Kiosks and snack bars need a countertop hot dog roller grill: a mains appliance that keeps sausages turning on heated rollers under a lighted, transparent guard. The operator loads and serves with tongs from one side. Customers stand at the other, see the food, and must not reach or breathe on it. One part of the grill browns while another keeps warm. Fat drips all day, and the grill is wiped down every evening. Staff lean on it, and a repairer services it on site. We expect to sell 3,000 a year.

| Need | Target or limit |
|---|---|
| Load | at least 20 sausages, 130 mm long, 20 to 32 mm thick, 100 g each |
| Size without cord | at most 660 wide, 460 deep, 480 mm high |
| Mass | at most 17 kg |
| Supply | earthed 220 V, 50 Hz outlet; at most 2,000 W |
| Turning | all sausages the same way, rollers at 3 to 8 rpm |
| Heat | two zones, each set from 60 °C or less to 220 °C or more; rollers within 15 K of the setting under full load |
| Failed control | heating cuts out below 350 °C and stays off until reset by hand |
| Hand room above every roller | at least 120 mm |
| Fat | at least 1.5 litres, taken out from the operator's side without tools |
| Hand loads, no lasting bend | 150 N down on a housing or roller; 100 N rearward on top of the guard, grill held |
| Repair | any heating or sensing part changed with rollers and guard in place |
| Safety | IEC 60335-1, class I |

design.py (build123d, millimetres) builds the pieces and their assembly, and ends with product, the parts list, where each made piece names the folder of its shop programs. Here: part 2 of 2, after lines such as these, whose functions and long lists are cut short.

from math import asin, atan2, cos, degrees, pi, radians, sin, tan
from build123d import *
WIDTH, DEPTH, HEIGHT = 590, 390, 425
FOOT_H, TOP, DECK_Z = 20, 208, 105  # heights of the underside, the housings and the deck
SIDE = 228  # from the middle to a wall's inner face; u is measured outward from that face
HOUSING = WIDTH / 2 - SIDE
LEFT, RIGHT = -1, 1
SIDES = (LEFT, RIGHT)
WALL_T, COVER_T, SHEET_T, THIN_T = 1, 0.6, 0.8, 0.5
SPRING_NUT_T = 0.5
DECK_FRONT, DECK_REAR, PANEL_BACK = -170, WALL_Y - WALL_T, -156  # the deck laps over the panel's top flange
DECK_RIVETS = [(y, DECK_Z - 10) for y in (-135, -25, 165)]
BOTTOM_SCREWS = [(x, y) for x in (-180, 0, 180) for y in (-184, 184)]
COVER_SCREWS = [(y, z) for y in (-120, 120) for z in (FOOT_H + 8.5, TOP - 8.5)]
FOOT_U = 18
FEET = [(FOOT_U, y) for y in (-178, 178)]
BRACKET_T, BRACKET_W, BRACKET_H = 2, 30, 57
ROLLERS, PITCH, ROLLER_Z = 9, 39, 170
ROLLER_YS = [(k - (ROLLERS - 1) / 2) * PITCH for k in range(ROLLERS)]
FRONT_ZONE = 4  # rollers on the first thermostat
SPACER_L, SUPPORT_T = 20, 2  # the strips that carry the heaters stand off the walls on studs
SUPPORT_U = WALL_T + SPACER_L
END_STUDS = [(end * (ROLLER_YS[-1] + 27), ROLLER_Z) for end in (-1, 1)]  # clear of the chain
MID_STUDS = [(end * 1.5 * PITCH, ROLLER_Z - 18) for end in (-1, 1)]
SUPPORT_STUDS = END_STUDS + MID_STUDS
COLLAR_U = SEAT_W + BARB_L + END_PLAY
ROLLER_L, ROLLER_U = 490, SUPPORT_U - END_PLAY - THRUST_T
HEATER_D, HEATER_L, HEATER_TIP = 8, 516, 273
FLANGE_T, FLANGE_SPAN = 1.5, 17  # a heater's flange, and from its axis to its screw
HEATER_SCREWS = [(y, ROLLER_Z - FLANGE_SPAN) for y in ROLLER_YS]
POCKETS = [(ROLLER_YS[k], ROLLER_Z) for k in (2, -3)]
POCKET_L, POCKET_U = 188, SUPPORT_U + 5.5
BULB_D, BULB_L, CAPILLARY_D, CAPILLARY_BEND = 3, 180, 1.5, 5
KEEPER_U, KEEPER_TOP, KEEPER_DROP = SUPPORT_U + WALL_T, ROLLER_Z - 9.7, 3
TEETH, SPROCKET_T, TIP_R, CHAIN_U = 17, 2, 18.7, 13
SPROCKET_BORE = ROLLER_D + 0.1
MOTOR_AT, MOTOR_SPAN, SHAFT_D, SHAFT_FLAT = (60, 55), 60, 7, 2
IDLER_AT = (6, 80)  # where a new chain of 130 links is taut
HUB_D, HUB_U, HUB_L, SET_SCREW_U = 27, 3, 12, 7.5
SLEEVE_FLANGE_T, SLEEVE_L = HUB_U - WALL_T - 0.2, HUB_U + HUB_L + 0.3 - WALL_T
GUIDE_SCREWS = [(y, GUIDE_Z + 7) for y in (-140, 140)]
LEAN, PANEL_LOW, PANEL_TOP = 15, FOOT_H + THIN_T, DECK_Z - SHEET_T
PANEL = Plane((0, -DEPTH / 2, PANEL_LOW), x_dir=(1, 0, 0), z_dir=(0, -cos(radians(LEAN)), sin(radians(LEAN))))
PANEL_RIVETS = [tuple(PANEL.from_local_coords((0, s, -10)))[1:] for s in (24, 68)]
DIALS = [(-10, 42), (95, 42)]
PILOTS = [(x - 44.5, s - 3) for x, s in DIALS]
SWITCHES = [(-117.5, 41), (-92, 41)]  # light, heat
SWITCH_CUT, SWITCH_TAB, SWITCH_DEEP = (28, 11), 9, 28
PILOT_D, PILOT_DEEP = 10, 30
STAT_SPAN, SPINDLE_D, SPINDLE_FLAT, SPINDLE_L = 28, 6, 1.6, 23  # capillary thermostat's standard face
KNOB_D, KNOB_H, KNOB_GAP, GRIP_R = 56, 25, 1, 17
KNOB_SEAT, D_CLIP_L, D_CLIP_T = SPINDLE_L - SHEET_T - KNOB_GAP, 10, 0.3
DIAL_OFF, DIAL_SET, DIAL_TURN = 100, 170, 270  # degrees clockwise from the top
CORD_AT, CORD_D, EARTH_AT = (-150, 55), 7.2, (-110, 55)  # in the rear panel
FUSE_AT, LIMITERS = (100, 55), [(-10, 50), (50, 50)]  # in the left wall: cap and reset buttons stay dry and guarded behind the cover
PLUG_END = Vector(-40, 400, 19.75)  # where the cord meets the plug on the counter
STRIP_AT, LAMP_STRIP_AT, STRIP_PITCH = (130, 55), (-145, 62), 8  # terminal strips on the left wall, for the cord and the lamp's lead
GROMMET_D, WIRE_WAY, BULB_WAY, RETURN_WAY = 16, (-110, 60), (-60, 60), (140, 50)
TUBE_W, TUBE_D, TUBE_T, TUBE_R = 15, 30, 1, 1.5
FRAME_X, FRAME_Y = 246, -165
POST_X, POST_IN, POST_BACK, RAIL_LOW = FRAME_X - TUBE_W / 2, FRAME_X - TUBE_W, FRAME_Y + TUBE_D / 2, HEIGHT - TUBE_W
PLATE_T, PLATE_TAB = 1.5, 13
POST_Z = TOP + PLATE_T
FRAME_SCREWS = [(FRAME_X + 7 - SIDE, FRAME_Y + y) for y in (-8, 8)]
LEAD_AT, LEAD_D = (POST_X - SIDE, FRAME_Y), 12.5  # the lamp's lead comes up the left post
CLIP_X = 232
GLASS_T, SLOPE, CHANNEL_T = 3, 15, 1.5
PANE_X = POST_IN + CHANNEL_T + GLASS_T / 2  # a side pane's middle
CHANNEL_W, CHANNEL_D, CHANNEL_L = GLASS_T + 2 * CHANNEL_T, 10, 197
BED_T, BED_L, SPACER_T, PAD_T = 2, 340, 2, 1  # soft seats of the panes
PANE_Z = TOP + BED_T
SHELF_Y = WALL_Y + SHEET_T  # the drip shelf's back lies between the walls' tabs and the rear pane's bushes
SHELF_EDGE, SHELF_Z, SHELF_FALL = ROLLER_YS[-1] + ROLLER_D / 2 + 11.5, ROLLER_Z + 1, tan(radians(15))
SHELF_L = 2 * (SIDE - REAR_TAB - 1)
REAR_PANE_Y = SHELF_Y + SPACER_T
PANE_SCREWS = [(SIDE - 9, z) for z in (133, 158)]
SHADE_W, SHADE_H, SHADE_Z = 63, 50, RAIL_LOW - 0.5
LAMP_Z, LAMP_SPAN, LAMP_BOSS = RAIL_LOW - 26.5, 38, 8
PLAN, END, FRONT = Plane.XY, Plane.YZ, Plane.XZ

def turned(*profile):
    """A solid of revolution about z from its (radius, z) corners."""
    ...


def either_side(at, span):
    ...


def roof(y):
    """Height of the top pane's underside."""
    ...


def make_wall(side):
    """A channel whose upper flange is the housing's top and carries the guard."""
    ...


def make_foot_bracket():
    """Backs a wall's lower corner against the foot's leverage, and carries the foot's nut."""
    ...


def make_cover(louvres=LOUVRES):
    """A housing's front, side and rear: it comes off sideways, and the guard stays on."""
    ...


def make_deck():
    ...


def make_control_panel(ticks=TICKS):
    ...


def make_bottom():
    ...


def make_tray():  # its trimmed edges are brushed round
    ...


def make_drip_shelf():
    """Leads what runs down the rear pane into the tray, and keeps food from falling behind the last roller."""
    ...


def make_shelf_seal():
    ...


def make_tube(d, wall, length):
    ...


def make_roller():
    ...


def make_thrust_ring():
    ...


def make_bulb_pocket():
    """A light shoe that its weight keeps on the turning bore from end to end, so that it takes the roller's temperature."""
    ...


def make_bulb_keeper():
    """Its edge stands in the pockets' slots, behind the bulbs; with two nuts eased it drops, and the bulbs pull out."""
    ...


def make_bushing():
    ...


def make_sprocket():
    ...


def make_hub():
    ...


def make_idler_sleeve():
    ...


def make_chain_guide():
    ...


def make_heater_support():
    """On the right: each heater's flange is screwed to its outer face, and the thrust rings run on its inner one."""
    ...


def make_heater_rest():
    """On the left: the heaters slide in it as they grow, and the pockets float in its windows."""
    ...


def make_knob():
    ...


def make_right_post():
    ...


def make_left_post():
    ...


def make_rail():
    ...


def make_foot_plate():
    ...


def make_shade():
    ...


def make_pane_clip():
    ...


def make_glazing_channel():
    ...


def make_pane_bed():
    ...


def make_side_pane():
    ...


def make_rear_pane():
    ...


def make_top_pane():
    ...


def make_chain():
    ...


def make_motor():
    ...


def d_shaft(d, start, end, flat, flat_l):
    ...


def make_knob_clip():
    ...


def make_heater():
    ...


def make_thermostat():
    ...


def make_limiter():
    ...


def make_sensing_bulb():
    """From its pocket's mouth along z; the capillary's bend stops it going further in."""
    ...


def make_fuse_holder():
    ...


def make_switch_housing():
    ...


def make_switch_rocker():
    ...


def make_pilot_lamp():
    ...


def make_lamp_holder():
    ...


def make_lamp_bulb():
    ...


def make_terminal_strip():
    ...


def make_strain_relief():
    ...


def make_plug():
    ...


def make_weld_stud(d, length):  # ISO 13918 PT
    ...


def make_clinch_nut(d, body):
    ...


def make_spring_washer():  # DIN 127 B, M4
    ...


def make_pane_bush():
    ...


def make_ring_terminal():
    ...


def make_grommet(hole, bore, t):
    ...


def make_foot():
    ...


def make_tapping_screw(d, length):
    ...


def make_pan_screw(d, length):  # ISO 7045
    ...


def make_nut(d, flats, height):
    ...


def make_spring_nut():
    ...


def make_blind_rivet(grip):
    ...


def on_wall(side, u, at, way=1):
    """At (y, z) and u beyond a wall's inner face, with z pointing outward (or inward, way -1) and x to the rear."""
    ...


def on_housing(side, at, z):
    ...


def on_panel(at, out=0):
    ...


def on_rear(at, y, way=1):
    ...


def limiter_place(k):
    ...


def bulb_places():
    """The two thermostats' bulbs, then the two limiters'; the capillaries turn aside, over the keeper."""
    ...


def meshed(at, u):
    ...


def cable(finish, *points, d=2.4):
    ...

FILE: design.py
def wiring():
    """Silicone cores under glass braid, on insulated push-on receptacles (flag type at the heaters); the capillaries are sleeved."""
    live, neutral, lamp = "brown plastic", "blue plastic", "white plastic"

    def tab(place, x, y, z, way=(0, 0, 1)):
        """A terminal's tip, and a point straight off it."""
        return [(place * Pos(Vector(x, y, z) + Vector(way) * k)).position for k in (0, 9)]

    def switch(k, pole):  # pole 0: feed, 1: load, -1: its own lamp
        return tab(on_panel(SWITCHES[k]), 0, pole * SWITCH_TAB, -SWITCH_DEEP, (0, 0, -1))

    def pilot(k, pole):
        return tab(on_panel(PILOTS[k]), 2.5 * pole, 0, -PILOT_DEEP, (0, 0, -1))

    def stat(k, pole):
        return tab(on_panel(DIALS[k], -SHEET_T), 10 * pole, 28, -21, (0, 0.6, -0.8))

    def heater(side, k):
        return tab(on_wall(side, 0, (ROLLER_YS[k], ROLLER_Z)), 0, 0, HEATER_TIP - SIDE)

    def limiter(k, pole):
        return tab(limiter_place(k), 10 * pole, 28, -21, (0, 0.6, -0.8))

    def fuse(pole):
        return tab(on_wall(LEFT, WALL_T, FUSE_AT), 4 * pole, 0, -34, (0, 0, -1))

    def strip(pole, end):  # pole -1: live, 1: neutral; the cord comes in at the top
        return tab(on_wall(LEFT, 0, STRIP_AT, -1), STRIP_PITCH * pole, 8.25 * end, 3.4, (0, end, 0.3))

    def lamp_strip(pole, end):  # the guard's lead is clamped at the top
        return tab(on_wall(LEFT, WALL_T, LAMP_STRIP_AT), STRIP_PITCH * pole, -8.25 * end, 3.4, (0, -end, 0.3))

    def motor(pole):
        return tab(on_wall(RIGHT, 0, MOTOR_AT), 3 * pole, 28.5, -12, (0, 0.6, -0.8))

    def grommet(side, at, lane):
        y, z = at[0] + 3.2 * cos(lane), at[1] + 3.2 * sin(lane)
        return [(side * (SIDE + u), y, z) for u in (-30, -12, 0, 12, 26)]

    def post(lane):
        x, y = -POST_X, FRAME_Y + 1.1 * lane
        return [(x - 20, y - 8, 120), (x - 25, y - 14, 160), (x - 22, y - 12, 189), *[(x, y, z) for z in (TOP - 10, TOP, 230, LAMP_Z - 30, LAMP_Z - 8)], (-POST_IN + SHEET_T - 4, y, LAMP_Z)]

    def run(finish, start, way, end, d=2.4):
        return cable(finish, *start, *way, *end[::-1], d=d)

    def capillary(body, way, k):
        end = tab(bulb_places()[k], 0, -CAPILLARY_BEND, 2 - CAPILLARY_BEND, (0, -1, 0))
        return run("copper", tab(body, 0, 0, -30, (0, 0, -1)), [way, *grommet(LEFT, BULB_WAY, 1.5 * k), end[1] - Vector(8, 0, 25)], end, CAPILLARY_D)

    x, z = CORD_AT
    split_at = [(x, DECK_REAR - 22, z), (x, DECK_REAR - 30, z)]
    earth = tab(on_rear(EARTH_AT, DECK_REAR - SHEET_T - 1, -1), 0, -16, 2, (0, -0.8, 0.6))
    rise = -SIDE - 52
    return [
        cable("black rubber", PLUG_END, PLUG_END + Vector(-50, 0, -6), (x, 330, 8), (x, 250, z - 6), (x, DECK_REAR + 20, z), (x, DECK_REAR, z), split_at[0], d=CORD_D),
        run(live, split_at, [(-195, 135, 82)], strip(-1, 1)),
        run(neutral, split_at, [(-195, 150, 78)], strip(1, 1)),
        run("green plastic", split_at, [(-130, 165, 36)], earth),
        run(live, strip(-1, -1), [(-200, 122, 34), (-172, 110, 44)], fuse(-1)),
        run(live, fuse(1), [(-150, 90, 46), (-90, -90, 42)], switch(1, 0)),
        run(live, switch(1, 0), [], switch(0, 0)),
        run(live, switch(1, 1), [(-60, -100, 70), (150, 20, 88)], motor(-1)),
        run(neutral, strip(1, -1), [(-180, 125, 32), (150, 80, 88)], motor(1)),
        run(live, switch(1, 1), [(-100, -90, 60), (-170, -10, 86)], limiter(0, -1)),
        run(live, limiter(0, -1), [(-182, 30, 88)], limiter(1, -1)),
        *[run(live, limiter(k, 1), [(-170, LIMITERS[k][0] - 20, 80), (DIALS[k][0] - 10, -110, 76)], stat(k, -1)) for k in (0, 1)],
        run(live, stat(0, 1), [(-50, -112, 72), *grommet(LEFT, WIRE_WAY, 2), (rise, -140, 120)], heater(LEFT, 0)),
        run(live, stat(1, 1), [(60, -112, 76), *grommet(LEFT, WIRE_WAY, 3), (rise, 80, 100)], heater(LEFT, ROLLERS - 1)),
        *[run(live, heater(LEFT, k), [], heater(LEFT, k + 1)) for k in range(ROLLERS - 1) if k != FRONT_ZONE - 1],
        *[run(neutral, heater(RIGHT, k), [], heater(RIGHT, k + 1)) for k in range(ROLLERS - 1)],
        run(neutral, strip(1, -1), [(-180, 140, 34), *grommet(RIGHT, RETURN_WAY, 0), (-rise, 150, 110)], heater(RIGHT, ROLLERS - 1)),
        *[run(live, stat(k, 1), [(DIALS[k][0] - 15, -135, 70)], pilot(k, 1), 1.8) for k in (0, 1)],
        run(neutral, strip(1, -1), [(-190, 100, 30), (-140, -90, 30)], switch(0, -1), 1.8),
        run(neutral, switch(0, -1), [], switch(1, -1), 1.8),
        run(neutral, switch(1, -1), [], pilot(0, -1), 1.8),
        run(neutral, pilot(0, -1), [(-10, -125, 38)], pilot(1, -1), 1.8),
        run(live, switch(0, 1), [*grommet(LEFT, WIRE_WAY, 4), (-SIDE - 22, -126, 40)], lamp_strip(1, -1), 1.8),
        run(neutral, switch(0, -1), [*grommet(LEFT, WIRE_WAY, 5), (-SIDE - 24, -138, 36)], lamp_strip(-1, -1), 1.8),
        *[cable(lamp, *lamp_strip(pole, 1), *post(pole), d=1.8) for pole in (1, -1)],
        *[capillary(on_panel(at, -SHEET_T), (at[0] - 30, -75, 55), k) for k, at in enumerate(DIALS)],
        *[capillary(limiter_place(k), (-165, at[0] - 30, 54), k + 2) for k, at in enumerate(LIMITERS)],
    ]


if __name__ == "__main__":
    roller, bushing, sprocket, hub, heater = make_roller(), make_bushing(), make_sprocket(), make_hub(), make_heater()
    cover, pocket, sensing_bulb, knob = make_cover(), make_bulb_pocket(), make_sensing_bulb(), make_knob()
    thrust_ring, collar, spacer = make_thrust_ring(), make_tube(35, (35 - SPROCKET_BORE) / 2, 1), make_tube(8, 1.85, SPACER_L)
    foot_plate, clip, channel, side_pane, foot = make_foot_plate(), make_pane_clip(), make_glazing_channel(), make_side_pane(), make_foot()
    thermostat, spindle = make_thermostat(), d_shaft(SPINDLE_D, -4, SPINDLE_L, SPINDLE_FLAT, 12)
    switch, rocker, pilot_lamp, grommet = make_switch_housing(), make_switch_rocker(), make_pilot_lamp(), make_grommet(GROMMET_D, 11, WALL_T)
    st42, st22 = make_tapping_screw(4.2, 9.5), make_tapping_screw(2.2, 6.5)
    m4x5, m4x6, m4x8, m4x10, m5x12 = *[make_pan_screw(4, length) for length in (5, 6, 8, 10)], make_pan_screw(5, 12)
    m3_nut, m4_nut, m4_clinch, m5_clinch = make_nut(3, 5.5, 2.4), make_nut(4, 7, 3.2), make_clinch_nut(4, 7.9), make_clinch_nut(5, 8.7)
    washer, spring_washer, pane_washer, pane_bush = make_tube(9, 2.35, 0.8), make_spring_washer(), make_tube(12, 3.85, 1), make_pane_bush()
    bed, pad = make_pane_bed(), turned((0, 0), (4, 0), (4, PAD_T), (0, PAD_T))
    rivet, spring_nut, knob_clip = make_blind_rivet(WALL_T + SHEET_T), make_spring_nut(), make_knob_clip()
    bracket, limiter, strip, lamp_stud = make_foot_bracket(), make_limiter(), make_terminal_strip(), make_weld_stud(3, 8)
    clinch_stud = turned((0, 0), (2, 0), (2, 29.5), (1.55, 30), (0, 30))

    axes = [(y, ROLLER_Z) for y in ROLLER_YS]
    wheels = [*axes, MOTOR_AT, IDLER_AT]
    over = Rot(X=180)
    hand = {LEFT: Rot(Z=180), RIGHT: Rot()}
    drive = meshed(MOTOR_AT, 0)
    dials = [on_panel(at) * Rot(Z=-DIAL_SET) for at in DIALS]
    switches = [on_panel(at) * Rot(Z=90) for at in SWITCHES]
    lamp = Plane((SHEET_T - POST_IN, FRAME_Y, LAMP_Z), x_dir=(0, 1, 0), z_dir=(1, 0, 0)).location
    lamp_ears = [lamp * Pos(Y=y) for y in (-LAMP_SPAN / 2, LAMP_SPAN / 2)]
    motor_ears = either_side(MOTOR_AT, MOTOR_SPAN)
    earth = on_rear(EARTH_AT, DECK_REAR - SHEET_T, -1)
    slope = Pos(0, POST_BACK + 1, roof(POST_BACK + 1)) * Rot(X=-SLOPE)
    strips = [on_wall(LEFT, 0, STRIP_AT, -1), on_wall(LEFT, WALL_T, LAMP_STRIP_AT)]
    support_nuts = [(LEFT, WALL_T, END_STUDS), (LEFT, 2 * WALL_T, MID_STUDS), (RIGHT, SUPPORT_T, SUPPORT_STUDS)]  # side, grip, studs
    pane_fixings = [(side * x, z) for side in SIDES for x, z in PANE_SCREWS]

    assembly = Compound(children=[
        Pos(X=-SIDE) * make_wall(LEFT),  # Left wall-1
        Pos(X=SIDE) * make_wall(RIGHT),  # Right wall-1
        Pos(X=-SIDE) * hand[LEFT] * cover,  # Left cover-1
        Pos(X=SIDE) * cover,  # Right cover-1
        Pos() * make_deck(),  # Deck-1
        Pos() * make_control_panel(),  # Control panel-1
        Pos(Z=-SPRING_NUT_T) * make_bottom(),  # Bottom-1
        Pos(Z=DECK_Z) * make_tray(),  # Drip tray-1
        *[on_housing(side, at, 0) * foot for side in SIDES for at in FEET],  # Foot
        *[on_housing(side, at, FOOT_H - 5.6) * over * m5x12 for side in SIDES for at in FEET],  # Foot screw
        *[on_housing(side, (WALL_T, y), FOOT_H + WALL_T) * hand[side] * bracket for side in SIDES for _, y in FEET],  # Foot bracket
        *[on_housing(side, at, FOOT_H + WALL_T + BRACKET_T) * m5_clinch for side in SIDES for at in FEET],  # Foot nut
        *[on_wall(side, WALL_T, at) * rivet for side in SIDES for at in DECK_RIVETS],  # Deck rivet
        *[on_wall(side, WALL_T, at) * rivet for side in SIDES for at in PANEL_RIVETS],  # Panel rivet
        *[Pos(x, y, PANEL_LOW) * Rot(Z=180 * (y < 0)) * spring_nut for x, y in BOTTOM_SCREWS],  # Spring nut
        *[Pos(*at, FOOT_H - SPRING_NUT_T) * over * m4x8 for at in BOTTOM_SCREWS],  # Bottom screw
        *[on_wall(side, HOUSING, at) * st42 for side in SIDES for at in COVER_SCREWS],  # Cover screw
        *[on_wall(side, 0, at) * bushing for side in SIDES for at in axes],  # Bushing
        *[on_wall(RIGHT, ROLLER_U - ROLLER_L, at) * roller for at in axes],  # Roller
        *[on_wall(RIGHT, COLLAR_U, at) * collar for at in axes],  # Thrust collar
        *[on_wall(RIGHT, ROLLER_U, at) * thrust_ring for at in axes],  # Thrust ring
        *[meshed(at, CHAIN_U - SPROCKET_T / 2) * sprocket for at in wheels],  # Sprocket
        *[meshed(at, HUB_U) * hub for at in (MOTOR_AT, IDLER_AT)],  # Hub
        on_wall(RIGHT, 0, MOTOR_AT) * make_motor(),  # Gear motor-1
        drive * d_shaft(SHAFT_D, -7.5, 15, SHAFT_FLAT, 10),  # Motor shaft-1
        *[on_wall(RIGHT, WALL_T, at) * m4_clinch for at in motor_ears],  # Motor nut
        *[place * spring_washer for place in (*[on_wall(RIGHT, -1, at, -1) for at in motor_ears], earth * Pos(Z=2.6))],  # Lock washer
        *[on_wall(RIGHT, -1.9, at, -1) * m4x6 for at in motor_ears],  # Motor screw
        drive * Pos(0, SHAFT_FLAT + 10, SET_SCREW_U) * Rot(X=-90) * turned((0, -10), (1.5, -10), (2, -9.5), (2, 0), (1, 0), (1, -3), (0, -3)),  # Set screw-1
        on_wall(RIGHT, WALL_T, IDLER_AT) * make_idler_sleeve(),  # Idler sleeve-1
        on_wall(RIGHT, WALL_T + SLEEVE_L, IDLER_AT) * washer,  # Idler washer-1
        on_wall(RIGHT, 0, IDLER_AT, -1) * washer,  # Idler washer-2
        on_wall(RIGHT, WALL_T + SLEEVE_L + 0.8, IDLER_AT) * make_pan_screw(4, 25),  # Idler screw-1
        on_wall(RIGHT, -0.8, IDLER_AT, -1) * make_nut(4, 7, 5),  # Idler nut-1
        on_wall(RIGHT, CHAIN_U, (0, 0)) * make_chain(),  # Chain-1
        Pos(X=SIDE) * make_chain_guide(),  # Chain guide-1
        *[on_wall(RIGHT, 0, at, -1) * st42 for at in GUIDE_SCREWS],  # Guide screw

        Pos(X=SIDE) * make_heater_support(),  # Heater support-1
        Pos(X=-SIDE) * hand[LEFT] * make_heater_rest(),  # Heater rest-1
        *[on_wall(side, 0, at) * clinch_stud for side in SIDES for at in SUPPORT_STUDS],  # Support stud
        *[on_wall(side, WALL_T, at) * spacer for side in SIDES for at in SUPPORT_STUDS],  # Support spacer
        *[on_wall(side, SUPPORT_U + grip, at) * m4_nut for side, grip, studs in support_nuts for at in studs],  # Support nut
        *[on_wall(RIGHT, -SIDE, at) * heater for at in axes],  # Heater
        *[on_wall(RIGHT, SUPPORT_U + SUPPORT_T + FLANGE_T, at) * m4x5 for at in HEATER_SCREWS],  # Heater screw
        *[on_wall(LEFT, POCKET_U, at, -1) * pocket for at in POCKETS],  # Bulb pocket
        *[place * sensing_bulb for place in bulb_places()],  # Sensing bulb
        Pos(X=-SIDE) * hand[LEFT] * make_bulb_keeper(),  # Bulb keeper-1
        *[limiter_place(k) * limiter for k in (0, 1)],  # Limiter
        *[on_wall(LEFT, WALL_T, at) * m4x5 for middle in LIMITERS for at in either_side(middle, STAT_SPAN)],  # Limiter screw
        on_wall(LEFT, WALL_T, FUSE_AT) * make_fuse_holder(),  # Fuse holder-1
        *[on_panel(at, -SHEET_T) * thermostat for at in DIALS],  # Thermostat
        *[dial * Pos(Z=-SHEET_T) * spindle for dial in dials],  # Thermostat spindle
        *[on_panel(at) * m4x5 for dial in DIALS for at in either_side(dial, STAT_SPAN)],  # Thermostat screw
        *[dial * Pos(Z=KNOB_GAP) * knob for dial in dials],  # Knob

        *[dial * Pos(Z=KNOB_GAP + KNOB_SEAT) * knob_clip for dial in dials],  # Knob clip
        *[place * switch for place in switches],  # Switch housing
        *[place * Pos(Z=1) * Rot(Y=-10) * rocker for place in switches],  # Switch rocker
        *[on_panel(at) * pilot_lamp for at in PILOTS],  # Pilot lamp
        *[place * strip for place in strips],  # Terminal strip
        *[place * Pos(*at, 2.5) * st22 for place in strips for at in either_side((0, 0), STRIP_PITCH)],  # Strip screw
        *[on_wall(side, 0, at) * grommet for side, at in ((LEFT, WIRE_WAY), (LEFT, BULB_WAY), (RIGHT, RETURN_WAY))],  # Grommet
        on_rear(CORD_AT, DECK_REAR) * make_strain_relief(),  # Strain relief-1
        Pos(PLUG_END) * Rot(Y=-90) * Pos(Z=-62) * make_plug(),  # Mains plug-1
        earth * make_weld_stud(4, 10),  # Earth stud-1
        earth * Pos(Z=1) * make_ring_terminal(),  # Earth terminal-1
        earth * Pos(Z=1.8) * washer,  # Earth washer-1
        earth * Pos(Z=3.5) * m4_nut,  # Earth nut-1
        Pos(-POST_X, FRAME_Y, POST_Z) * hand[LEFT] * make_left_post(),  # Left post-1
        Pos(POST_X, FRAME_Y, POST_Z) * make_right_post(),  # Right post-1
        Pos(0, FRAME_Y, HEIGHT - TUBE_W / 2) * Rot(Y=-90) * make_rail(),  # Rail-1
        *[Pos(side * POST_X, FRAME_Y, TOP) * hand[side] * foot_plate for side in SIDES],  # Foot plate
        *[on_housing(side, at, POST_Z) * m4x8 for side in SIDES for at in FRAME_SCREWS],  # Frame screw
        *[on_housing(side, at, TOP - WALL_T) * over * m4_clinch for side in SIDES for at in FRAME_SCREWS],  # Frame nut
        on_housing(LEFT, LEAD_AT, TOP) * make_grommet(8, 5, PLATE_T),  # Post grommet-1
        Pos(-POST_IN, FRAME_Y, SHADE_Z) * make_shade(),  # Shade-1
        lamp * make_lamp_holder(),  # Lamp holder-1
        *[ear * Pos(Z=-SHEET_T) * lamp_stud for ear in lamp_ears],  # Lamp stud
        *[ear * Pos(Z=3) * m3_nut for ear in lamp_ears],  # Holder nut
        lamp * Pos(Z=7) * make_lamp_bulb(),  # Lamp bulb-1
        *[Pos(side * PANE_X - CHANNEL_W / 2, POST_BACK, PANE_Z) * channel for side in SIDES],  # Glazing channel
        *[Pos(side * PANE_X, DEPTH / 2, TOP + BED_T / 2) * Rot(X=90) * bed for side in SIDES],  # Pane bed
        *[Pos(X=side * PANE_X) * side_pane for side in SIDES],  # Side pane
        Pos(Y=REAR_PANE_Y) * make_rear_pane(),  # Rear pane-1
        slope * make_top_pane(),  # Top pane-1
        *[on_rear(at, DECK_REAR, -1) * m4_clinch for at in pane_fixings],  # Pane nut
        Pos() * make_drip_shelf(),  # Drip shelf-1
        END.location * Pos(SHELF_Y, SHELF_Z, -SHELF_L / 2) * make_shelf_seal(),  # Shelf seal-1
        *[on_rear(at, SHELF_Y) * pane_bush for at in pane_fixings],  # Pane bush
        *[on_rear(at, REAR_PANE_Y + GLASS_T) * pane_washer for at in pane_fixings],  # Pane washer
        *[on_rear(at, REAR_PANE_Y + GLASS_T + 1) * m4x10 for at in pane_fixings],  # Pane screw
        *[slope * Pos(side * (CLIP_X - 1), 8, GLASS_T) * pad for side in SIDES],  # Clip pad
        *[Pos(side * CLIP_X, FRAME_Y, HEIGHT) * clip for side in SIDES],  # Pane clip
        *[Pos(side * CLIP_X, FRAME_Y, HEIGHT + SHEET_T) * st42 for side in SIDES],  # Clip screw
    ])

    def made(name, material, finish):
        return {name: {"folder": name.lower().replace(" ", "_"), "material": material, "finish": finish}}

    def unit(bought, material, finish, grams, **more):
        return {"bought": bought, "material": material, "finish": finish, "grams": grams, **more}

    def thread(male, d, pitch, start, end):
        return {"male": male, "d": d, "pitch": pitch, "from": start, "to": end}

    def copies(name, last, first=1):
        return [f"{name}-{k}" for k in range(first, last + 1)]

    def put(names, way=None, travel=30):
        return {"put": names if isinstance(names, list) else [names], **({"from": way, "travel": travel} if way else {})}

    def group(name, *steps):
        return {"group": name, "steps": list(steps)}

    def hinge(name, place, axis, **more):
        return {"name": name, "type": "hinge", "on": "frame", "moves": name, "at": place.position, "axis": axis, **more}

    RED, S304, S430 = "#c8142d paint", "stainless steel 304", "stainless steel 430"
    MOTOR = "one-way capacitor synchronous gear motor, 50 mm can, 220 V 50 Hz, 5 rpm, 10 W, 1.2 N m, shaft 7 mm"
    STAT = "capillary thermostat 50-250 C, 16 A"
    SWITCH = "lit rocker switch 31 x 14, cut-out 28 x 11, 1-pole, 16 A, 230 V"
    EAST, WEST, REAR, ABOVE, BELOW = [1, 0, 0], [-1, 0, 0], [0, 1, 0], [0, 0, 1], [0, 0, -1]
    FORE, FACE, BEHIND = [0, -1, 0], PANEL.z_dir, -PANEL.z_dir
    rollers = range(1, ROLLERS + 1)
    front_nuts, rear_nuts = (copies("Spring nut", len(BOTTOM_SCREWS))[k::2] for k in (0, 1))
    left_nuts, right_nuts = copies("Frame nut", 2) + copies("Pane nut", 2), copies("Frame nut", 4, 3) + copies("Pane nut", 4, 3) + copies("Motor nut", 2)
    stat_threads = [thread(False, 4, 0.7, [x, 0, 0], [x, 0, -6.5]) for x in (-STAT_SPAN / 2, STAT_SPAN / 2)]
    DRIVE_WHEEL, IDLER_WHEEL = copies("Sprocket", ROLLERS + 2, ROLLERS + 1)

    product = {
        "name": "Hot dog roller grill",
        "yearly": 3000,
        "pieces": {
            **made("Left wall", "steel DC01", RED), **made("Right wall", "steel DC01", RED),
            **{f"{side} cover": {"folder": "cover", "material": "steel DC01", "finish": RED} for side in ("Left", "Right")},
            **made("Deck", S430, "stainless steel"), **made("Control panel", S430, "polished stainless steel"),
            **made("Bottom", "galvanised steel DX51D", "zinc steel"), **made("Drip tray", S304, "stainless steel"),
            **made("Roller", S304, "polished stainless steel"), **made("Bushing", "PTFE", "#e6e2d3 plastic"),
            **made("Sprocket", S304, "stainless steel"), **made("Hub", S304, "stainless steel"),
            **made("Idler sleeve", "brass C360", "brass"), **made("Chain guide", "galvanised steel DX51D", "zinc steel"),
            **made("Heater support", S304, "stainless steel"), **made("Heater rest", S304, "stainless steel"),
            **made("Bulb pocket", "aluminium 6063-T6", "dark grey anodised aluminium"), **made("Bulb keeper", S304, "stainless steel"),
            **made("Thrust ring", "PTFE", "#e6e2d3 plastic"), **made("Drip shelf", S430, "stainless steel"), **made("Shelf seal", "silicone", "clear"),
            **made("Knob", "bakelite", "black plastic"), **made("Glazing channel", "silicone", "black rubber"),
            **made("Pane bed", "silicone", "clear"), **made("Foot bracket", "galvanised steel DX51D", "zinc steel"),
            **made("Left post", S304, "polished stainless steel"), **made("Right post", S304, "polished stainless steel"),
            **made("Rail", S304, "polished stainless steel"), **made("Foot plate", S304, "polished stainless steel"),
            **made("Shade", S430, "polished stainless steel"), **made("Pane clip", S304, "polished stainless steel"),
            "Side pane": unit("tempered glass 3 mm, edges ground, side pane", "glass", "clear", 395),
            "Rear pane": unit("tempered glass 3 mm, edges ground, rear pane with four holes", "glass", "clear", 742),
            "Top pane": unit("tempered glass 3 mm, edges ground, top pane", "glass", "clear", 1280),
            "Gear motor": unit(MOTOR, "zinc steel", "zinc steel", 245),
            "Motor shaft": unit(MOTOR, "steel", "steel", 6.5),
            "Chain": unit("roller chain 04C-1, simplex, 130 pitches", "steel", "grey steel", 116),
            "Heater": unit("straight tubular heating element 220 V 185 W, air, 8 x 516 mm, 440 heated, crimped-on flange, push-on tabs", "stainless steel 321", "stainless steel", 112),
            "Thrust collar": unit("shim ring 25 x 35 x 1, stainless A2, DIN 988", S304, "stainless steel", 3.7),
            "Support spacer": unit("aluminium round spacer M4 x 20, plain, outside 8", "aluminium", "aluminium", 1.9),
            "Thermostat": unit(STAT, "zinc steel", "zinc steel", 65, threads=stat_threads),
            "Thermostat spindle": unit(STAT, "zinc steel", "zinc steel", 6),
            "Limiter": unit("capillary safety temperature limiter, thermal cut-out at 300 C, manual reset, 16 A", "zinc steel", "zinc steel", 68, threads=stat_threads),
            # each bulb is one unit with its thermostat or limiter, and its capillary stands among the cables
            "Sensing bulb": unit("sensing bulb 3 x 180, on its capillary", "copper", "copper", 9),
            "Fuse holder": unit("snap-in panel fuse holder 5 x 20, hole 12.7 x 11.4, with ceramic fuse T 10 A 250 V", "pa66", "black plastic", 7),
            "Switch housing": unit(SWITCH, "pa66", "white plastic", 6),
            "Switch rocker": unit(SWITCH, "pc", "red plastic", 1.5),
            "Pilot lamp": unit("snap-in indicator lamp 10 mm, neon, 230 V AC, green", "pc", "#0a7a50 plastic", 3),
            "Lamp holder": unit("ceramic lamp holder E14, 250 V, 2 A, 300 C", "ceramic", "white ceramic", 30, threads=[thread(False, 14, 2.82, [0, 0, 25], [0, 0, 11])]),
            "Lamp bulb": unit("oven bulb 15 W, 220 V, E14, 22 x 49, 300 C", "glass", "clear glass", 9, threads=[thread(True, 14, 2.82, [0, 0, 5], [0, 0, 18])]),
            "Terminal strip": unit("screw terminal strip, 3 poles at 8 mm, 2.5 mm2, 450 V, 24 A", "pa6", "white plastic", 7),
            "Mains plug": unit("earthed mains plug, 16 A, on 1.6 m rubber cord 3 x 1 mm2", "pvc", "black plastic", 156),  # the cord is drawn short
            "Strain relief": unit("strain relief bushing for 0.8 mm sheet, hole 12.7 x 11.4, round cord 7.2", "pa6", "black plastic", 1.6),
            "Earth stud": unit("stainless weld stud M4, 10 long", S304, "stainless steel", 0.9, threads=[thread(True, 4, 0.7, [0, 0, 2], [0, 0, 10])]),
            "Lamp stud": unit("stainless weld stud M3, 8 long", S304, "stainless steel", 0.4, threads=[thread(True, 3, 0.5, [0, 0, 2], [0, 0, 8])]),
            "Earth terminal": unit("bare ring terminal 1.5 mm2, M4", "copper", "tin", 1),
            "Grommet": unit("silicone grommet for a 16 mm hole, 16 x 11, 1 mm panel", "silicone", "black rubber", 1.2),
            "Post grommet": unit("silicone grommet for an 8 mm hole, 8 x 5, 1.5 mm panel", "silicone", "black rubber", 0.5),
            "Foot": unit("rubber foot 30 x 20 with moulded-in washer, M5, 25 kg", "rubber", "black rubber", 13),
            "Knob clip": unit("knob spring clip for a 6 mm D spindle", "spring steel", "blackened steel", 0.4, flexible=True),
            "Spring nut": unit("U spring nut M4, sheet 0.7 to 1.2", "spring steel", "zinc steel", 1.4,
                               threads=[thread(False, 4, 0.7, [0, 0, SHEET_T], [0, 0, SHEET_T + SPRING_NUT_T + 2.5])]),
            **{f"{name} rivet": unit("blind rivet 4 mm, steel, dome head, set in 1.8 mm", "mild steel", "zinc steel", 1.1, set=True) for name in ("Deck", "Panel")},
            "Clip pad": unit("self-adhesive silicone pad 8 x 1", "silicone", "clear", 0.1),
            "Pane bush": unit("nylon shoulder washer, 4.3 bore, flange 12 x 2, collar 6 x 2.8", "pa6", "white plastic", 0.3),
            "Pane washer": unit("wide nylon washer 4.3 x 12 x 1", "pa6", "white plastic", 0.1),
            "Lock washer": unit("spring lock washer M4, DIN 127 B, 4.1 x 7.6 x 0.9", "zinc steel", "zinc steel", 0.186),
            **{name: {"bought": size, "material": S304, "finish": "stainless steel"} for name, size in {
                "Guide screw": "TAPPING 4.2x9.5", "Clip screw": "TAPPING 4.2x9.5",
                "Frame screw": "ISO7045 M4x8", "Pane screw": "ISO7045 M4x10", "Holder nut": "ISO4032 M3"}.items()},
            **{name: {"bought": size} for name, size in {
                "Cover screw": "TAPPING 4.2x9.5", "Strip screw": "TAPPING 2.2x6.5", "Foot screw": "ISO7045 M5x12", "Motor screw": "ISO7045 M4x6",
                "Thermostat screw": "ISO7045 M4x5", "Limiter screw": "ISO7045 M4x5", "Bottom screw": "ISO7045 M4x8", "Idler screw": "ISO7045 M4x25",
                "Set screw": "ISO4026 M4x10", "Idler nut": "ISO10511 M4", "Earth nut": "ISO4032 M4", "Heater screw": "ISO7045 M4x5",
                "Foot nut": "CLINCH M5", "Frame nut": "CLINCH M4", "Pane nut": "CLINCH M4", "Motor nut": "CLINCH M4",
                "Support stud": "STUD M4x30", "Support nut": "ISO4032 M4", "Idler washer": "ISO7089 M4", "Earth washer": "ISO7089 M4"}.items()},
        },
        "bodies": {
            "frame": ["Deck-1"], "tray": ["Drip tray-1"],
            "drive": ["Motor shaft-1", "Hub-1", "Set screw-1", DRIVE_WHEEL], "idler": ["Hub-2", IDLER_WHEEL],
            **{f"roller {k}": [f"{name}-{k}" for name in ("Roller", "Sprocket", "Thrust collar", "Thrust ring")] for k in rollers},
            "front dial": ["Knob-1", "Knob clip-1", "Thermostat spindle-1"], "rear dial": ["Knob-2", "Knob clip-2", "Thermostat spindle-2"],
            "light switch": ["Switch rocker-1"], "heat switch": ["Switch rocker-2"],
        },
        # Not listed: a bead of silicone seals the deck's seams, and bare spots under rivets, screws and nuts bond all metal to the earth stud
        "joins": [
            # TIG, like all welds but the studs'; in one jig, and fused without filler on the outer faces, so that no bead meets chain or bushing
            *[[f"Roller-{k}", f"{name}-{k}", "weld"] for k in rollers for name in ("Thrust collar", "Sprocket")],
            ["Hub-1", DRIVE_WHEEL, "weld"], ["Hub-2", IDLER_WHEEL, "weld"],
            ["Set screw-1", "Hub-1", "glue"],  # thread locker
            ["Left post-1", "Rail-1", "weld"], ["Right post-1", "Rail-1", "weld"],
            ["Left post-1", "Foot plate-1", "weld"], ["Right post-1", "Foot plate-2", "weld"],
            ["Earth stud-1", "Deck-1", "weld"], *[[name, "Left post-1", "weld"] for name in copies("Lamp stud", 2)],  # by capacitor discharge
            *[[name, "Left wall-1", "press"] for name in left_nuts + copies("Support stud", 4)],  # clinched, before coating
            *[[name, "Right wall-1", "press"] for name in right_nuts + copies("Support stud", 8, 5)],
            *[[name, "Left wall-1", "snap"] for name in copies("Bushing", ROLLERS) + copies("Grommet", 2)],
            *[[name, "Right wall-1", "snap"] for name in copies("Bushing", 2 * ROLLERS, ROLLERS + 1) + ["Grommet-3"]],
            *[[name, "Control panel-1", "snap"] for name in copies("Switch housing", 2) + copies("Pilot lamp", 2)],
            *[[name, "Control panel-1", "clamp"] for name in front_nuts], *[[name, "Deck-1", "clamp"] for name in rear_nuts],
            ["Strain relief-1", "Deck-1", "snap"], ["Fuse holder-1", "Left wall-1", "snap"], ["Post grommet-1", "Foot plate-1", "snap"],
            *[[f"Foot nut-{k}", f"Foot bracket-{k}", "press"] for k in (1, 2, 3, 4)],
            *[[f"Knob clip-{k}", f"{name}-{k}", "clamp"] for k in (1, 2) for name in ("Knob", "Thermostat spindle")],  # wedged between them by its own spring
            # Silicone seams make frame and panes one guard, held by eight screws and wired to a strip of its own; they are drawn without thickness
            ["Glazing channel-1", "Left post-1", "glue"], ["Glazing channel-2", "Right post-1", "glue"],
            *[[f"Side pane-{k}", name, "glue"] for k in (1, 2) for name in (f"Pane bed-{k}", f"Glazing channel-{k}", "Rear pane-1", "Top pane-1")],
            *[[name, "Top pane-1", "glue"] for name in copies("Clip pad", 2)], ["Shelf seal-1", "Drip shelf-1", "glue"],
        ],
        "joints": [
            hinge("drive", drive, EAST), hinge("idler", on_wall(RIGHT, CHAIN_U, IDLER_AT), EAST),
            *[hinge(f"roller {k}", Pos(0, *at), EAST) for k, at in zip(rollers, axes)],
            *[hinge(name, dial, BEHIND, range=[DIAL_OFF - DIAL_SET, DIAL_OFF + DIAL_TURN - DIAL_SET], holds_by=[f"Thermostat spindle-{k}", f"Thermostat-{k}"])
              for k, name, dial in zip((1, 2), ("front dial", "rear dial"), dials)],
            *[hinge(name, place * Pos(Z=1), WEST, range=[0, 20], holds_by=[f"Switch rocker-{k}", f"Switch housing-{k}"])
              for k, name, place in zip((1, 2), ("light switch", "heat switch"), switches)],
            {"name": "tray", "type": "slide", "on": "frame", "moves": "tray", "at": [0, 0, DECK_Z], "axis": FORE, "range": [0, 380], "comes_out": True, "lifts_off": True},
        ],
        "stops": [{"joint": "tray", "at": 0, "between": ["Drip tray-1", "Left wall-1"]}],
        "couples": [
            *[{"follows": f"roller {k}", "drive": "drive", "between": [f"Sprocket-{k}", DRIVE_WHEEL], "belt": "Chain-1", "ratio": 1} for k in rollers],
            {"follows": "idler", "drive": "drive", "between": [IDLER_WHEEL, DRIVE_WHEEL], "belt": "Chain-1", "crossed": True},
        ],
        "cables": wiring(),
        "order": [
            put("Deck-1"), put("Earth stud-1", FORE), put(rear_nuts, FORE), put("Mains plug-1", REAR), put("Strain relief-1", REAR, 50),
            put("Earth terminal-1", FORE), put("Earth washer-1", FORE), put("Lock washer-3", FORE), put("Earth nut-1", FORE),
            group("left wall", put("Left wall-1"), put(left_nuts[:2], BELOW), put(left_nuts[2:], FORE), put(copies("Support stud", 4), EAST, 40),
                  put(copies("Bushing", ROLLERS) + copies("Grommet", 2), EAST), put("Terminal strip-1", EAST), put(copies("Strip screw", 2), EAST),
                  put(copies("Limiter", 2), EAST), put(copies("Limiter screw", 4), WEST, 70),
                  put(["Fuse holder-1", "Terminal strip-2"], WEST, 110), put(copies("Strip screw", 4, 3), WEST, 70)),
            group("right wall", put("Right wall-1"), put(right_nuts[:2], BELOW), put(right_nuts[2:4], FORE), put(right_nuts[4:], EAST),
                  put(copies("Support stud", 8, 5), WEST, 40), put(copies("Bushing", 2 * ROLLERS, ROLLERS + 1) + ["Grommet-3"], WEST),
                  put(["Gear motor-1", "Motor shaft-1"], WEST), put(copies("Lock washer", 2), WEST, 60), put(copies("Motor screw", 2), WEST, 60)),
            group("panel", put("Control panel-1"), put(front_nuts, REAR), put(copies("Pilot lamp", 2), FACE, 40),
                  *[put([f"Switch housing-{k}", f"Switch rocker-{k}"], FACE, 40) for k in (1, 2)],
                  *[put([f"Thermostat-{k}", f"Thermostat spindle-{k}"], BEHIND, 40) for k in (1, 2)], put(copies("Thermostat screw", 4), FACE)),
            put("@left wall", WEST, 40), put(copies("Deck rivet", 3), WEST), put("@right wall", EAST, 40), put(copies("Deck rivet", 6, 4), EAST),
            put("@panel", FORE, 80), put(copies("Panel rivet", 2), WEST), put(copies("Panel rivet", 4, 3), EAST),
            *[step for k in rollers for step in (
                group(f"roller {k}", put(f"Roller-{k}"), put(f"Thrust collar-{k}", EAST), put(f"Sprocket-{k}", EAST)), put(f"@roller {k}", EAST, 560))],
            group("drive", put("Hub-1"), put(DRIVE_WHEEL, EAST), put("Set screw-1", drive.y_axis.direction)), put("@drive", EAST, 70),
            group("idler", put("Hub-2"), put(IDLER_WHEEL, EAST), put("Idler sleeve-1", WEST), put("Idler washer-1", EAST), put("Idler screw-1", EAST)),
            put("@idler", EAST, 80), put("Idler washer-2", WEST), put("Idler nut-1", WEST),

            {"put": ["Chain-1"], "in_place": "wound"},  # laid on open, and closed by a connecting link with its clip toward the wall
            put("Chain guide-1", FORE, 360), put(copies("Guide screw", 2), WEST),
            put(copies("Thrust ring", ROLLERS) + copies("Support spacer", 8, 5), EAST, 70), put("Heater support-1", EAST, 70), put(copies("Support nut", 8, 5), EAST, 50),
            put(copies("Support spacer", 4), WEST, 70), put("Heater rest-1", WEST, 70), put(copies("Support nut", 2), WEST, 50),
            put(copies("Heater", ROLLERS), EAST, 580), put(copies("Heater screw", ROLLERS), EAST, 50),
            put(copies("Bulb pocket", 2), WEST, 240), put(copies("Sensing bulb", 4), WEST, 240),
            {"put": ["Bulb keeper-1"], "path": [[0, 0, -KEEPER_DROP], [-70, 0, 0]]}, put(copies("Support nut", 4, 3), WEST, 50),
            *[step for k, way in enumerate((WEST, WEST, EAST, EAST), 1) for step in (
                group(f"bracket {k}", put(f"Foot bracket-{k}"), put(f"Foot nut-{k}", ABOVE)), put(f"@bracket {k}", way, 70))],
            put(copies("Foot", 4), BELOW), put(copies("Foot screw", 4), BELOW), put("Bottom-1", BELOW), put(copies("Bottom screw", 6), BELOW),
            group("left post", put("Left post-1"), put(copies("Lamp stud", 2), EAST)),
            group("guard frame", put("Rail-1"), put("@left post", BELOW), put("Right post-1", BELOW), put(copies("Foot plate", 2), BELOW), put("Post grommet-1", BELOW)),
            put("@guard frame", ABOVE), put(copies("Frame screw", 4), ABOVE),
            put("Shade-1", EAST, 70), put("Lamp holder-1", EAST, 70), put(copies("Holder nut", 2), EAST, 70), put("Lamp bulb-1", EAST, 70),
            put("Left cover-1", WEST, 80), put("Right cover-1", EAST, 80), put(copies("Cover screw", 4), WEST), put(copies("Cover screw", 8, 5), EAST),
            put(copies("Glazing channel", 2), REAR),
            *[step for k in (1, 2) for step in (group(f"side {k}", put(f"Side pane-{k}"), put(f"Pane bed-{k}", BELOW)), put(f"@side {k}", REAR, 370))],
            group("shelf", put("Drip shelf-1"), put("Shelf seal-1", ABOVE)), put("@shelf", REAR),
            put(copies("Pane bush", 4), REAR), put("Rear pane-1", REAR), put(copies("Pane washer", 4), REAR), put(copies("Pane screw", 4), REAR),
            put("Top pane-1", ABOVE, 120), put(copies("Clip pad", 2), ABOVE), put(copies("Pane clip", 2), ABOVE), put(copies("Clip screw", 2), ABOVE),
            *[step for k in (1, 2) for step in (group(f"knob {k}", put(f"Knob-{k}"), put(f"Knob clip-{k}", BEHIND)), put(f"@knob {k}", FACE))],
            put("Drip tray-1", FORE, 400),
        ],
        "show": [
            {"move": {"light switch": 20, "heat switch": 20}, "seconds": 0.5}, {"light": True, "seconds": 0.5},
            {"move": {"front dial": 152, "rear dial": 80}, "seconds": 1},
            {"move": {"drive": -720}, "seconds": 3, "steady": True},
            {"move": {"tray": 200}, "seconds": 0.8}, {"move": {"tray": 0}, "seconds": 0.7},
        ],
        "carries": [{"on": copies("Roller", ROLLERS), "newtons": 25}],  # 24 sausages
        "spec": {"size": [WIDTH, None, HEIGHT], "grams": 15000, "volts": 220, "watts": 1690, "hot": {name: 550 for name in copies("Heater", ROLLERS)},
                 "work": [{"drive": "drive", "by": "motor", "out": "roller 1", "travel": 360, "newtons": 300, "rated": 1200}],
                 "loads": [{"on": "Left wall-1", "newtons": 150, "at": [-SIDE - FOOT_U, 100, TOP]}, {"on": "Rail-1", "newtons": 100, "way": REAR},
                           {"on": "Roller-1", "newtons": 150}]},  # a hand that leans, pushes or scrubs
    }
